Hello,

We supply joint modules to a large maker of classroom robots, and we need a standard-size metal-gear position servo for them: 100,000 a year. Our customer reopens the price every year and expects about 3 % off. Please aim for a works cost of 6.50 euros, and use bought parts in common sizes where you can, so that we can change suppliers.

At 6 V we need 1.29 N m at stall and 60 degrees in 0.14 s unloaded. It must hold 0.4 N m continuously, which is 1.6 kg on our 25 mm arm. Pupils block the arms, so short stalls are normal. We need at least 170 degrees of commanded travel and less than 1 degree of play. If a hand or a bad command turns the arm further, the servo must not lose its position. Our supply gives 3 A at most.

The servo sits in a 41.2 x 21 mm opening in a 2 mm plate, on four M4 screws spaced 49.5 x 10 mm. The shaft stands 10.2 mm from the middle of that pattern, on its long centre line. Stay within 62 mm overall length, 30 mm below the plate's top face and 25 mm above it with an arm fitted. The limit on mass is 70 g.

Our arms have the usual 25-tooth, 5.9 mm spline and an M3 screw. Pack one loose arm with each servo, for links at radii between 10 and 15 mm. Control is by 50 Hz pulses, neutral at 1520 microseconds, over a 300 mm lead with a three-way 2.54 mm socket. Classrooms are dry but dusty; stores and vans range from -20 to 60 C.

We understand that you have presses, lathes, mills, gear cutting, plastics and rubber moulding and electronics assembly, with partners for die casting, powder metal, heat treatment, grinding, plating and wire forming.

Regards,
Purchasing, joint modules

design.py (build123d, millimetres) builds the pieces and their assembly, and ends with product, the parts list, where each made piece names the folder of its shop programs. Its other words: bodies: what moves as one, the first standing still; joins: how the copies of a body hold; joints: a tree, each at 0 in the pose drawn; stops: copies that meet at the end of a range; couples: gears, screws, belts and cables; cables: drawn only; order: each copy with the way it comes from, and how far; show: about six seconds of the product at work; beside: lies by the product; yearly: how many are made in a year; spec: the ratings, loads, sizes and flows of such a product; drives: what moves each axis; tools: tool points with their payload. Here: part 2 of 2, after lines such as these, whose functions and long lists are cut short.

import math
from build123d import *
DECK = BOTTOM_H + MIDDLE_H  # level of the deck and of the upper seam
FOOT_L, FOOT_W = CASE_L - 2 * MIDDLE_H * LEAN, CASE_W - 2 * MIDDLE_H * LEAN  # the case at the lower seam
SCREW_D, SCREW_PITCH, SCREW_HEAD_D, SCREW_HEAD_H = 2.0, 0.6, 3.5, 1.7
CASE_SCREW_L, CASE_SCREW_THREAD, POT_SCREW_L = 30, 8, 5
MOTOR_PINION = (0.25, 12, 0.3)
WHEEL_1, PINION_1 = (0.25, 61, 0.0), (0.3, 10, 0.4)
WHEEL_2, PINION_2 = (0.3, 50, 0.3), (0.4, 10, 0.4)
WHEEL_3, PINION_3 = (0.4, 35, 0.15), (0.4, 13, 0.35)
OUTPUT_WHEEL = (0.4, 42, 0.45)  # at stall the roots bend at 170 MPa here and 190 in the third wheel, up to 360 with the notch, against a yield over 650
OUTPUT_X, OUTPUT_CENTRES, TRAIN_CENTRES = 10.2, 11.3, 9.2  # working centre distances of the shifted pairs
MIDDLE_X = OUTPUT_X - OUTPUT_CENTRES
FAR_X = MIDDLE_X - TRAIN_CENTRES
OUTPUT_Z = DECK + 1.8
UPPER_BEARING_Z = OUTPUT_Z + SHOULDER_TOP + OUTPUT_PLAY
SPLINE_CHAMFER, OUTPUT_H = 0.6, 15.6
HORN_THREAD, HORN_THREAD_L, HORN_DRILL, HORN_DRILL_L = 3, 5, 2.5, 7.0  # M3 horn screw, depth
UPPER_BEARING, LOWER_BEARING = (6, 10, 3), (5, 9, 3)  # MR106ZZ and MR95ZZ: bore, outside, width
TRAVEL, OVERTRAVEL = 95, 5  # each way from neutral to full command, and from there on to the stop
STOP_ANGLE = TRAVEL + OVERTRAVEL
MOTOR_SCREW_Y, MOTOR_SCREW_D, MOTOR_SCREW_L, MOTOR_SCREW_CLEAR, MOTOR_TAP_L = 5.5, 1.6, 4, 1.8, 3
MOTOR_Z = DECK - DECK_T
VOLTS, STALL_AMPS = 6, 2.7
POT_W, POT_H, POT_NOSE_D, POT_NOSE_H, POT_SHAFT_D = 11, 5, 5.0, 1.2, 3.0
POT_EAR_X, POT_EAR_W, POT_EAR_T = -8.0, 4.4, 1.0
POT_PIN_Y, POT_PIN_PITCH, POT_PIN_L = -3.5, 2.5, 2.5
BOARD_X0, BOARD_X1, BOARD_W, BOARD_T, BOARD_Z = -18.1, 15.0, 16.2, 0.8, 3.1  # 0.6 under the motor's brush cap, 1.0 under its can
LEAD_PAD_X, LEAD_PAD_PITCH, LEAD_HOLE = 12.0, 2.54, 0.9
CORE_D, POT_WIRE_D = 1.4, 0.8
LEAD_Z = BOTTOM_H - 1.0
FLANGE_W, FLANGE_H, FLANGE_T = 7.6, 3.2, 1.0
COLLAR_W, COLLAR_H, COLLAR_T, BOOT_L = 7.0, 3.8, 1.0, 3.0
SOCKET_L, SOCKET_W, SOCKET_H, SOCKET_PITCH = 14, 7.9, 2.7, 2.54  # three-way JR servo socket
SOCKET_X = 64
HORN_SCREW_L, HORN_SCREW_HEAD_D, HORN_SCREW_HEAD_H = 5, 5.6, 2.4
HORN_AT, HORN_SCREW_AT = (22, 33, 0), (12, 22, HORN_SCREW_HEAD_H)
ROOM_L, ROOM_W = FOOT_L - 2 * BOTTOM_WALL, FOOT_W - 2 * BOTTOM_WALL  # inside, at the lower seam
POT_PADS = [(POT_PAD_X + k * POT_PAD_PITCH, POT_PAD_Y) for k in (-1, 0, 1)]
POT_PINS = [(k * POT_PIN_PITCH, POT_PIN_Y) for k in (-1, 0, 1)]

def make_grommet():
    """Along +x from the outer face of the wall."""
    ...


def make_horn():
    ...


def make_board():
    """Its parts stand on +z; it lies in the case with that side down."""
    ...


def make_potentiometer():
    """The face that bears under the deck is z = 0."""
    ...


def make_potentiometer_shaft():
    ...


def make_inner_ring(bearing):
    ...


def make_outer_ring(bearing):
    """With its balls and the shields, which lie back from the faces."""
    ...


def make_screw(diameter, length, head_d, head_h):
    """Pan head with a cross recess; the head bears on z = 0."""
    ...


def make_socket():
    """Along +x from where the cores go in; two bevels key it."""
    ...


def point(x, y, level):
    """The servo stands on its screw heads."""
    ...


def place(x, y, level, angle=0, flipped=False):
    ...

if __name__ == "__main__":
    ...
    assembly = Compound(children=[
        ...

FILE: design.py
        place(OUTPUT_X, 0, UPPER_BEARING_Z) * make_outer_ring(UPPER_BEARING),  # Upper bearing outer ring-1
        place(OUTPUT_X, 0, OUTPUT_Z) * make_inner_ring(LOWER_BEARING),  # Lower bearing inner ring-1
        place(OUTPUT_X, 0, OUTPUT_Z) * make_outer_ring(LOWER_BEARING),  # Lower bearing outer ring-1
        place(OUTPUT_X, 0, MOTOR_Z) * make_potentiometer(),  # Potentiometer-1
        place(OUTPUT_X, 0, MOTOR_Z) * make_potentiometer_shaft(),  # Potentiometer shaft-1
        place(OUTPUT_X + POT_EAR_X, 0, MOTOR_Z - POT_H, flipped=True) * make_screw(SCREW_D, POT_SCREW_L, SCREW_HEAD_D, SCREW_HEAD_H),  # Potentiometer screw-1
        place(0, 0, BOARD_Z + BOARD_T, flipped=True) * make_board(),  # Control board-1
        place(FOOT_L / 2, 0, LEAD_Z) * make_grommet(),  # Grommet-1
        Location((SOCKET_X, 0, 0)) * make_socket(),  # Socket-1
        Location(HORN_AT) * make_horn(),  # Horn-1
        Location(HORN_SCREW_AT, (180, 0, 0)) * make_screw(HORN_THREAD, HORN_SCREW_L, HORN_SCREW_HEAD_D, HORN_SCREW_HEAD_H),  # Horn screw-1
    ])


def tapping(length, threaded):
    return [{"male": True, "d": SCREW_D, "pitch": -SCREW_PITCH, "from": [0, 0, threaded - length], "to": [0, 0, -length]}]


def hinge(name, x, **more):
    return {"name": name, "type": "hinge", "on": "case", "moves": name, "at": point(x, 0, DECK), "axis": [0, 0, 1], **more}


def mesh(follows, drive, pinion_gear, wheel, between):
    return {"follows": follows, "drive": drive, "ratio": -wheel[1] / pinion_gear[1], "between": between}


def core(k, colour):
    """One core of the flat lead, from its pad through the grommet to the socket."""
    y, along, wall, under_board = k * CORE_D, [1, 0, 0], FOOT_L / 2, BOARD_Z - CORE_D / 2
    return {"d": CORE_D, "finish": colour, "through": [
        ["case", point(LEAD_PAD_X, k * LEAD_PAD_PITCH, under_board), along], ["case", point(BOARD_X1, k * (LEAD_PAD_PITCH + CORE_D) / 2, under_board), [1, -0.3 * k, 0]],
        ["case", point(ROOM_L / 2 - FLANGE_T - 0.2, y, LEAD_Z), along],
        ["case", point(wall + COLLAR_T + BOOT_L + 0.2, y, LEAD_Z), along], ["case", point(35, y, LEAD_Z + 1.4), [1, 0, 0.14]],
        ["case", point(46, y, LEAD_Z + 2.3), along], ["case", [SOCKET_X - 7, y, SOCKET_H / 2 + 0.5], [1, 0, -0.15]],
        ["case", [SOCKET_X, k * SOCKET_PITCH, SOCKET_H / 2], along], ["case", [SOCKET_X + 2.8, k * SOCKET_PITCH, SOCKET_H / 2], along]]}


def pot_wire(pin, pad, colour):
    """From a pin of the potentiometer to its pad, with a loop of slack that lets the board be lifted out."""
    x0, x1, top, foot = OUTPUT_X + pin[0], pad[0], MOTOR_Z - POT_H - POT_PIN_L, BOARD_Z + BOARD_T
    bend = (top - foot) / 4
    return {"d": POT_WIRE_D, "finish": colour, "through": [
        ["case", point(x0, pin[1], top), DOWN_Z], ["case", point(x0, 0, top - bend), [0, 1, 0]],
        ["case", point((x0 + x1) / 2, bend, foot + 2 * bend), DOWN_Z], ["case", point(x1, 0, foot + bend), [0, -1, 0]],
        ["case", point(x1, bend - pad[1], foot + bend), [0, -1, 0]], ["case", point(x1, -pad[1], foot), DOWN_Z]]}


def put(*copies, way, travel=20):
    return {"put": list(copies), "from": way, "travel": travel}


def group(name, first, *steps):
    return {"group": name, "steps": [{"put": first}, *steps]}


MOTOR_NAME = f"brushed DC motor 17 x 18, {VOLTS} V {STALL_AMPS} A stall, 20500 rpm, 6.7 mN m"
POT_NAME = "servo potentiometer 5 kOhm, 11 mm, 220 degrees"
CASE_PLASTIC = {"material": "PA6-GF30", "finish": "#26282b plastic"}
BRASS = {"material": "brass C360", "finish": "brass"}
STEEL = {"material": "case-hardening steel 16MnCr5", "finish": "steel"}
TEMPERED = {"material": "quenched and tempered steel 42CrMo4", "finish": "steel"}
UP_Z, DOWN_Z = [0, 0, 1], [0, 0, -1]

product = {
    "name": "Standard metal-gear servo",
    "yearly": 100000,
    "pieces": {
        "Top cover": {"folder": "top_cover", **CASE_PLASTIC},
        "Middle case": {"folder": "middle_case", **CASE_PLASTIC},
        "Bottom cover": {"folder": "bottom_cover", **CASE_PLASTIC},
        "Horn": {"folder": "horn", **CASE_PLASTIC},
        "Label": {"folder": "label", "material": "PET", "finish": "#dcdde0 plastic"},
        "Grommet": {"folder": "grommet", "material": "rubber NBR", "finish": "black rubber"},
        "Output gear": {"folder": "output_gear", **TEMPERED},
        "Potentiometer key": {"folder": "potentiometer_key", "material": "PA6", "finish": "#efe9d6 plastic"},
        "Third wheel": {"folder": "third_wheel", **TEMPERED},
        "Third pinion": {"folder": "third_pinion", **STEEL},
        "Second wheel": {"folder": "second_wheel", **BRASS},
        "Second pinion": {"folder": "second_pinion", **STEEL},
        "First gear": {"folder": "first_gear", **STEEL},  # MIM-8620, named by the nearest bar grade
        "Motor pinion": {"folder": "motor_pinion", **STEEL},  # MIM-8620 likewise
        "Axle bush": {"folder": "axle_bush", **BRASS},
        "Control board": {"folder": "control_board", "material": "FR4", "finish": "green"},
        "Motor": {"bought": MOTOR_NAME, "material": "steel", "finish": "zinc steel", "grams": 12.5,
                  "threads": [{"male": False, "d": MOTOR_SCREW_D, "pitch": 0.35, "from": [0, y, 0], "to": [0, y, -MOTOR_TAP_L]} for y in (-MOTOR_SCREW_Y, MOTOR_SCREW_Y)]},
        "Motor rotor": {"bought": MOTOR_NAME, "material": "steel", "finish": "copper", "grams": 5},
        "Potentiometer": {"bought": POT_NAME, "material": "PBT-GF30", "finish": "#2f5d3a plastic", "grams": 1.2},
        "Potentiometer shaft": {"bought": POT_NAME, "material": "brass", "finish": "brass", "grams": 0.8},
        "Upper bearing inner ring": {"bought": "ball bearing MR106ZZ 6 x 10 x 3", "material": "bearing steel 100Cr6", "finish": "steel", "grams": 0.3},
        "Upper bearing outer ring": {"bought": "ball bearing MR106ZZ 6 x 10 x 3", "material": "bearing steel 100Cr6", "finish": "steel", "grams": 0.5},
        "Lower bearing inner ring": {"bought": "ball bearing MR95ZZ 5 x 9 x 3", "material": "bearing steel 100Cr6", "finish": "steel", "grams": 0.2},
        "Lower bearing outer ring": {"bought": "ball bearing MR95ZZ 5 x 9 x 3", "material": "bearing steel 100Cr6", "finish": "steel", "grams": 0.4},
        "Middle axle": {"bought": "hardened and ground dowel pin 1.5 h6 x 11", "material": "bearing steel 100Cr6", "finish": "steel"},
        "Far axle": {"bought": "hardened and ground dowel pin 1.5 h6 x 7", "material": "bearing steel 100Cr6", "finish": "steel"},
        "Stop pin": {"bought": "hardened dowel pin ISO 8734 2 x 5", "material": "bearing steel 100Cr6", "finish": "steel"},
        "Case screw": {"bought": "pan-head screw for plastics 2 x 30, cross recess", "material": "steel", "finish": "blackened steel", "threads": tapping(CASE_SCREW_L, CASE_SCREW_THREAD)},
        "Potentiometer screw": {"bought": "pan-head screw for plastics 2 x 5, cross recess", "material": "steel", "finish": "blackened steel", "threads": tapping(POT_SCREW_L, POT_SCREW_L)},
        "Motor screw": {"bought": "ISO7045 M1.6x4"},  # with a thread-locking patch, which the name leaves out
        "Horn screw": {"bought": "ISO7045 M3x5"},
        "Socket": {"bought": "three-way JR servo socket, 2.54 pitch, 3 A", "material": "PBT-GF30", "finish": "black plastic", "grams": 0.5},
    },
    "bodies": {
        "case": ["Middle case-1"],
        "output": ["Output gear-1", "Stop pin-1", "Upper bearing inner ring-1", "Lower bearing outer ring-1", "Potentiometer key-1", "Potentiometer shaft-1"],
        "third gear": ["Third wheel-1", "Third pinion-1"],
        "second gear": ["Second wheel-1", "Second pinion-1"],
        "first gear": ["First gear-1"],
        "rotor": ["Motor rotor-1", "Motor pinion-1"],
    },
    "joins": [
        ["Second pinion-1", "Second wheel-1", "press"], ["Third pinion-1", "Third wheel-1", "press"],
        ["Motor pinion-1", "Motor rotor-1", "press"], ["Stop pin-1", "Output gear-1", "press"],
        ["Potentiometer key-1", "Output gear-1", "press"], ["Potentiometer shaft-1", "Potentiometer key-1", "press"],
        ["Lower bearing outer ring-1", "Output gear-1", "press"], ["Upper bearing outer ring-1", "Top cover-1", "press"],
        ["Axle bush-1", "Middle case-1", "press"], ["Axle bush-2", "Top cover-1", "press"], ["Axle bush-3", "Top cover-1", "press"],
        ["Far axle-1", "Middle case-1", "press"], ["Control board-1", "Motor-1", "solder"], ["Label-1", "Top cover-1", "glue"],
    ],
    "joints": [
        hinge("output", OUTPUT_X, range=[-TRAVEL, TRAVEL]),
        hinge("third gear", MIDDLE_X), hinge("second gear", FAR_X), hinge("first gear", MIDDLE_X), hinge("rotor", FAR_X),
    ],
    "stops": [{"joint": "output", "at": end, "between": ["Stop pin-1", "Top cover-1"]} for end in (-STOP_ANGLE, STOP_ANGLE)],
    "couples": [
        mesh("third gear", "output", PINION_3, OUTPUT_WHEEL, ["Third pinion-1", "Output gear-1"]),
        mesh("second gear", "third gear", PINION_2, WHEEL_3, ["Second pinion-1", "Third wheel-1"]),
        mesh("first gear", "second gear", PINION_1, WHEEL_2, ["First gear-1", "Second wheel-1"]),
        mesh("rotor", "first gear", MOTOR_PINION, WHEEL_1, ["Motor pinion-1", "First gear-1"]),
    ],
    # At stall 6.3 mN m x 287 x 0.72 (four greased stages) gives 1.29 N m; 20500 rpm / 287 gives 429 degrees a second.
    "drives": [{"joint": "output", "by": ["Motor-1", "Motor rotor-1"], "rated": 0.4, "peak": 1.29, "speed": 429, "brake": False}],
    # The payload is what the rated torque lifts on a 25 mm arm; it is set on the bare spline
    "tools": [{"on": "Output gear-1", "at": point(OUTPUT_X, 0, OUTPUT_Z + OUTPUT_H), "payload_kg": 1.6}],
    # Supply: one rail, 4.8 to 6 V from the receiver, 2.55 A at stall after the drop in lead and bridge, over the socket and the red and brown cores (AWG 24).
    # Command: 50 Hz pulses over the orange core to the programmed amplifier, which limits travel and stall and brakes before reversing; without pulses or supply a resistor on each gate holds the bridge off.
    # Motor: its tabs are soldered into the board, on an H-bridge of two complementary MOSFET pairs, 5.8 A or more each.
    # Potentiometer: three wires from the amplifier's 2.5 V rail (0.5 mA), its position input and ground.
    "cables": [
        core(-1, "#6b3a2a plastic"), core(0, "#e0352b plastic"), core(1, "#f58a1f plastic"),
        *[pot_wire(pin, pad, colour) for pin, pad, colour in zip(POT_PINS, POT_PADS, ("blue plastic", "white plastic", "red plastic"))],
    ],
    "order": [
        {"put": ["Middle case-1"]},
        put("Axle bush-1", "Far axle-1", way=UP_Z),
        put("Potentiometer-1", "Potentiometer shaft-1", way=DOWN_Z, travel=35),
        put("Potentiometer screw-1", way=DOWN_Z, travel=30),
        group("motor", ["Motor-1", "Motor rotor-1"], put("Motor pinion-1", way=UP_Z)),
        put("@motor", way=DOWN_Z, travel=35),
        put("Motor screw-1", "Motor screw-2", way=UP_Z),
        {"put": ["First gear-1"], "path": [[0.45, 0, 0], [0, 0, 20]]},
        put("Middle axle-1", way=UP_Z),
        group("second gear", ["Second wheel-1"], put("Second pinion-1", way=UP_Z)),
        put("@second gear", way=UP_Z),
        group("output", ["Output gear-1"], put("Potentiometer key-1", way=DOWN_Z),
              put("Lower bearing inner ring-1", "Lower bearing outer ring-1", way=DOWN_Z), put("Stop pin-1", way=UP_Z)),
        put("@output", way=UP_Z),
        group("third gear", ["Third pinion-1"], put("Third wheel-1", way=UP_Z)),
        put("@third gear", way=UP_Z),
        group("cover", ["Top cover-1"], put("Upper bearing inner ring-1", "Upper bearing outer ring-1", way=DOWN_Z), put("Axle bush-2", "Axle bush-3", way=DOWN_Z)),
        put("@cover", way=UP_Z, travel=25),
        put("Control board-1", way=DOWN_Z),
        put("Grommet-1", way=DOWN_Z),  # it rides on the lead, threaded on before the cores are soldered
        put("Bottom cover-1", way=DOWN_Z),
        put(*[f"Case screw-{n}" for n in (1, 2, 3, 4)], way=DOWN_Z, travel=35),
        put("Label-1", way=UP_Z),
        put("Socket-1", way=[1, 0, 0]),  # it comes crimped to the lead
        put("Horn-1", "Horn screw-1", way=UP_Z),
    ],
    "beside": ["Horn-1", "Horn screw-1"],
    "spec": {"grams": 60, "volts": VOLTS, "watts": 15, "loads": [{"joint": "output", "newton_metres": 1.29}]},
    "show": [{"move": {"output": 90}, "seconds": 1.2}, {"move": {"output": -90}, "seconds": 2.2}, {"move": {"output": 45}, "seconds": 1.6}, {"move": {"output": 0}, "seconds": 1}],
}
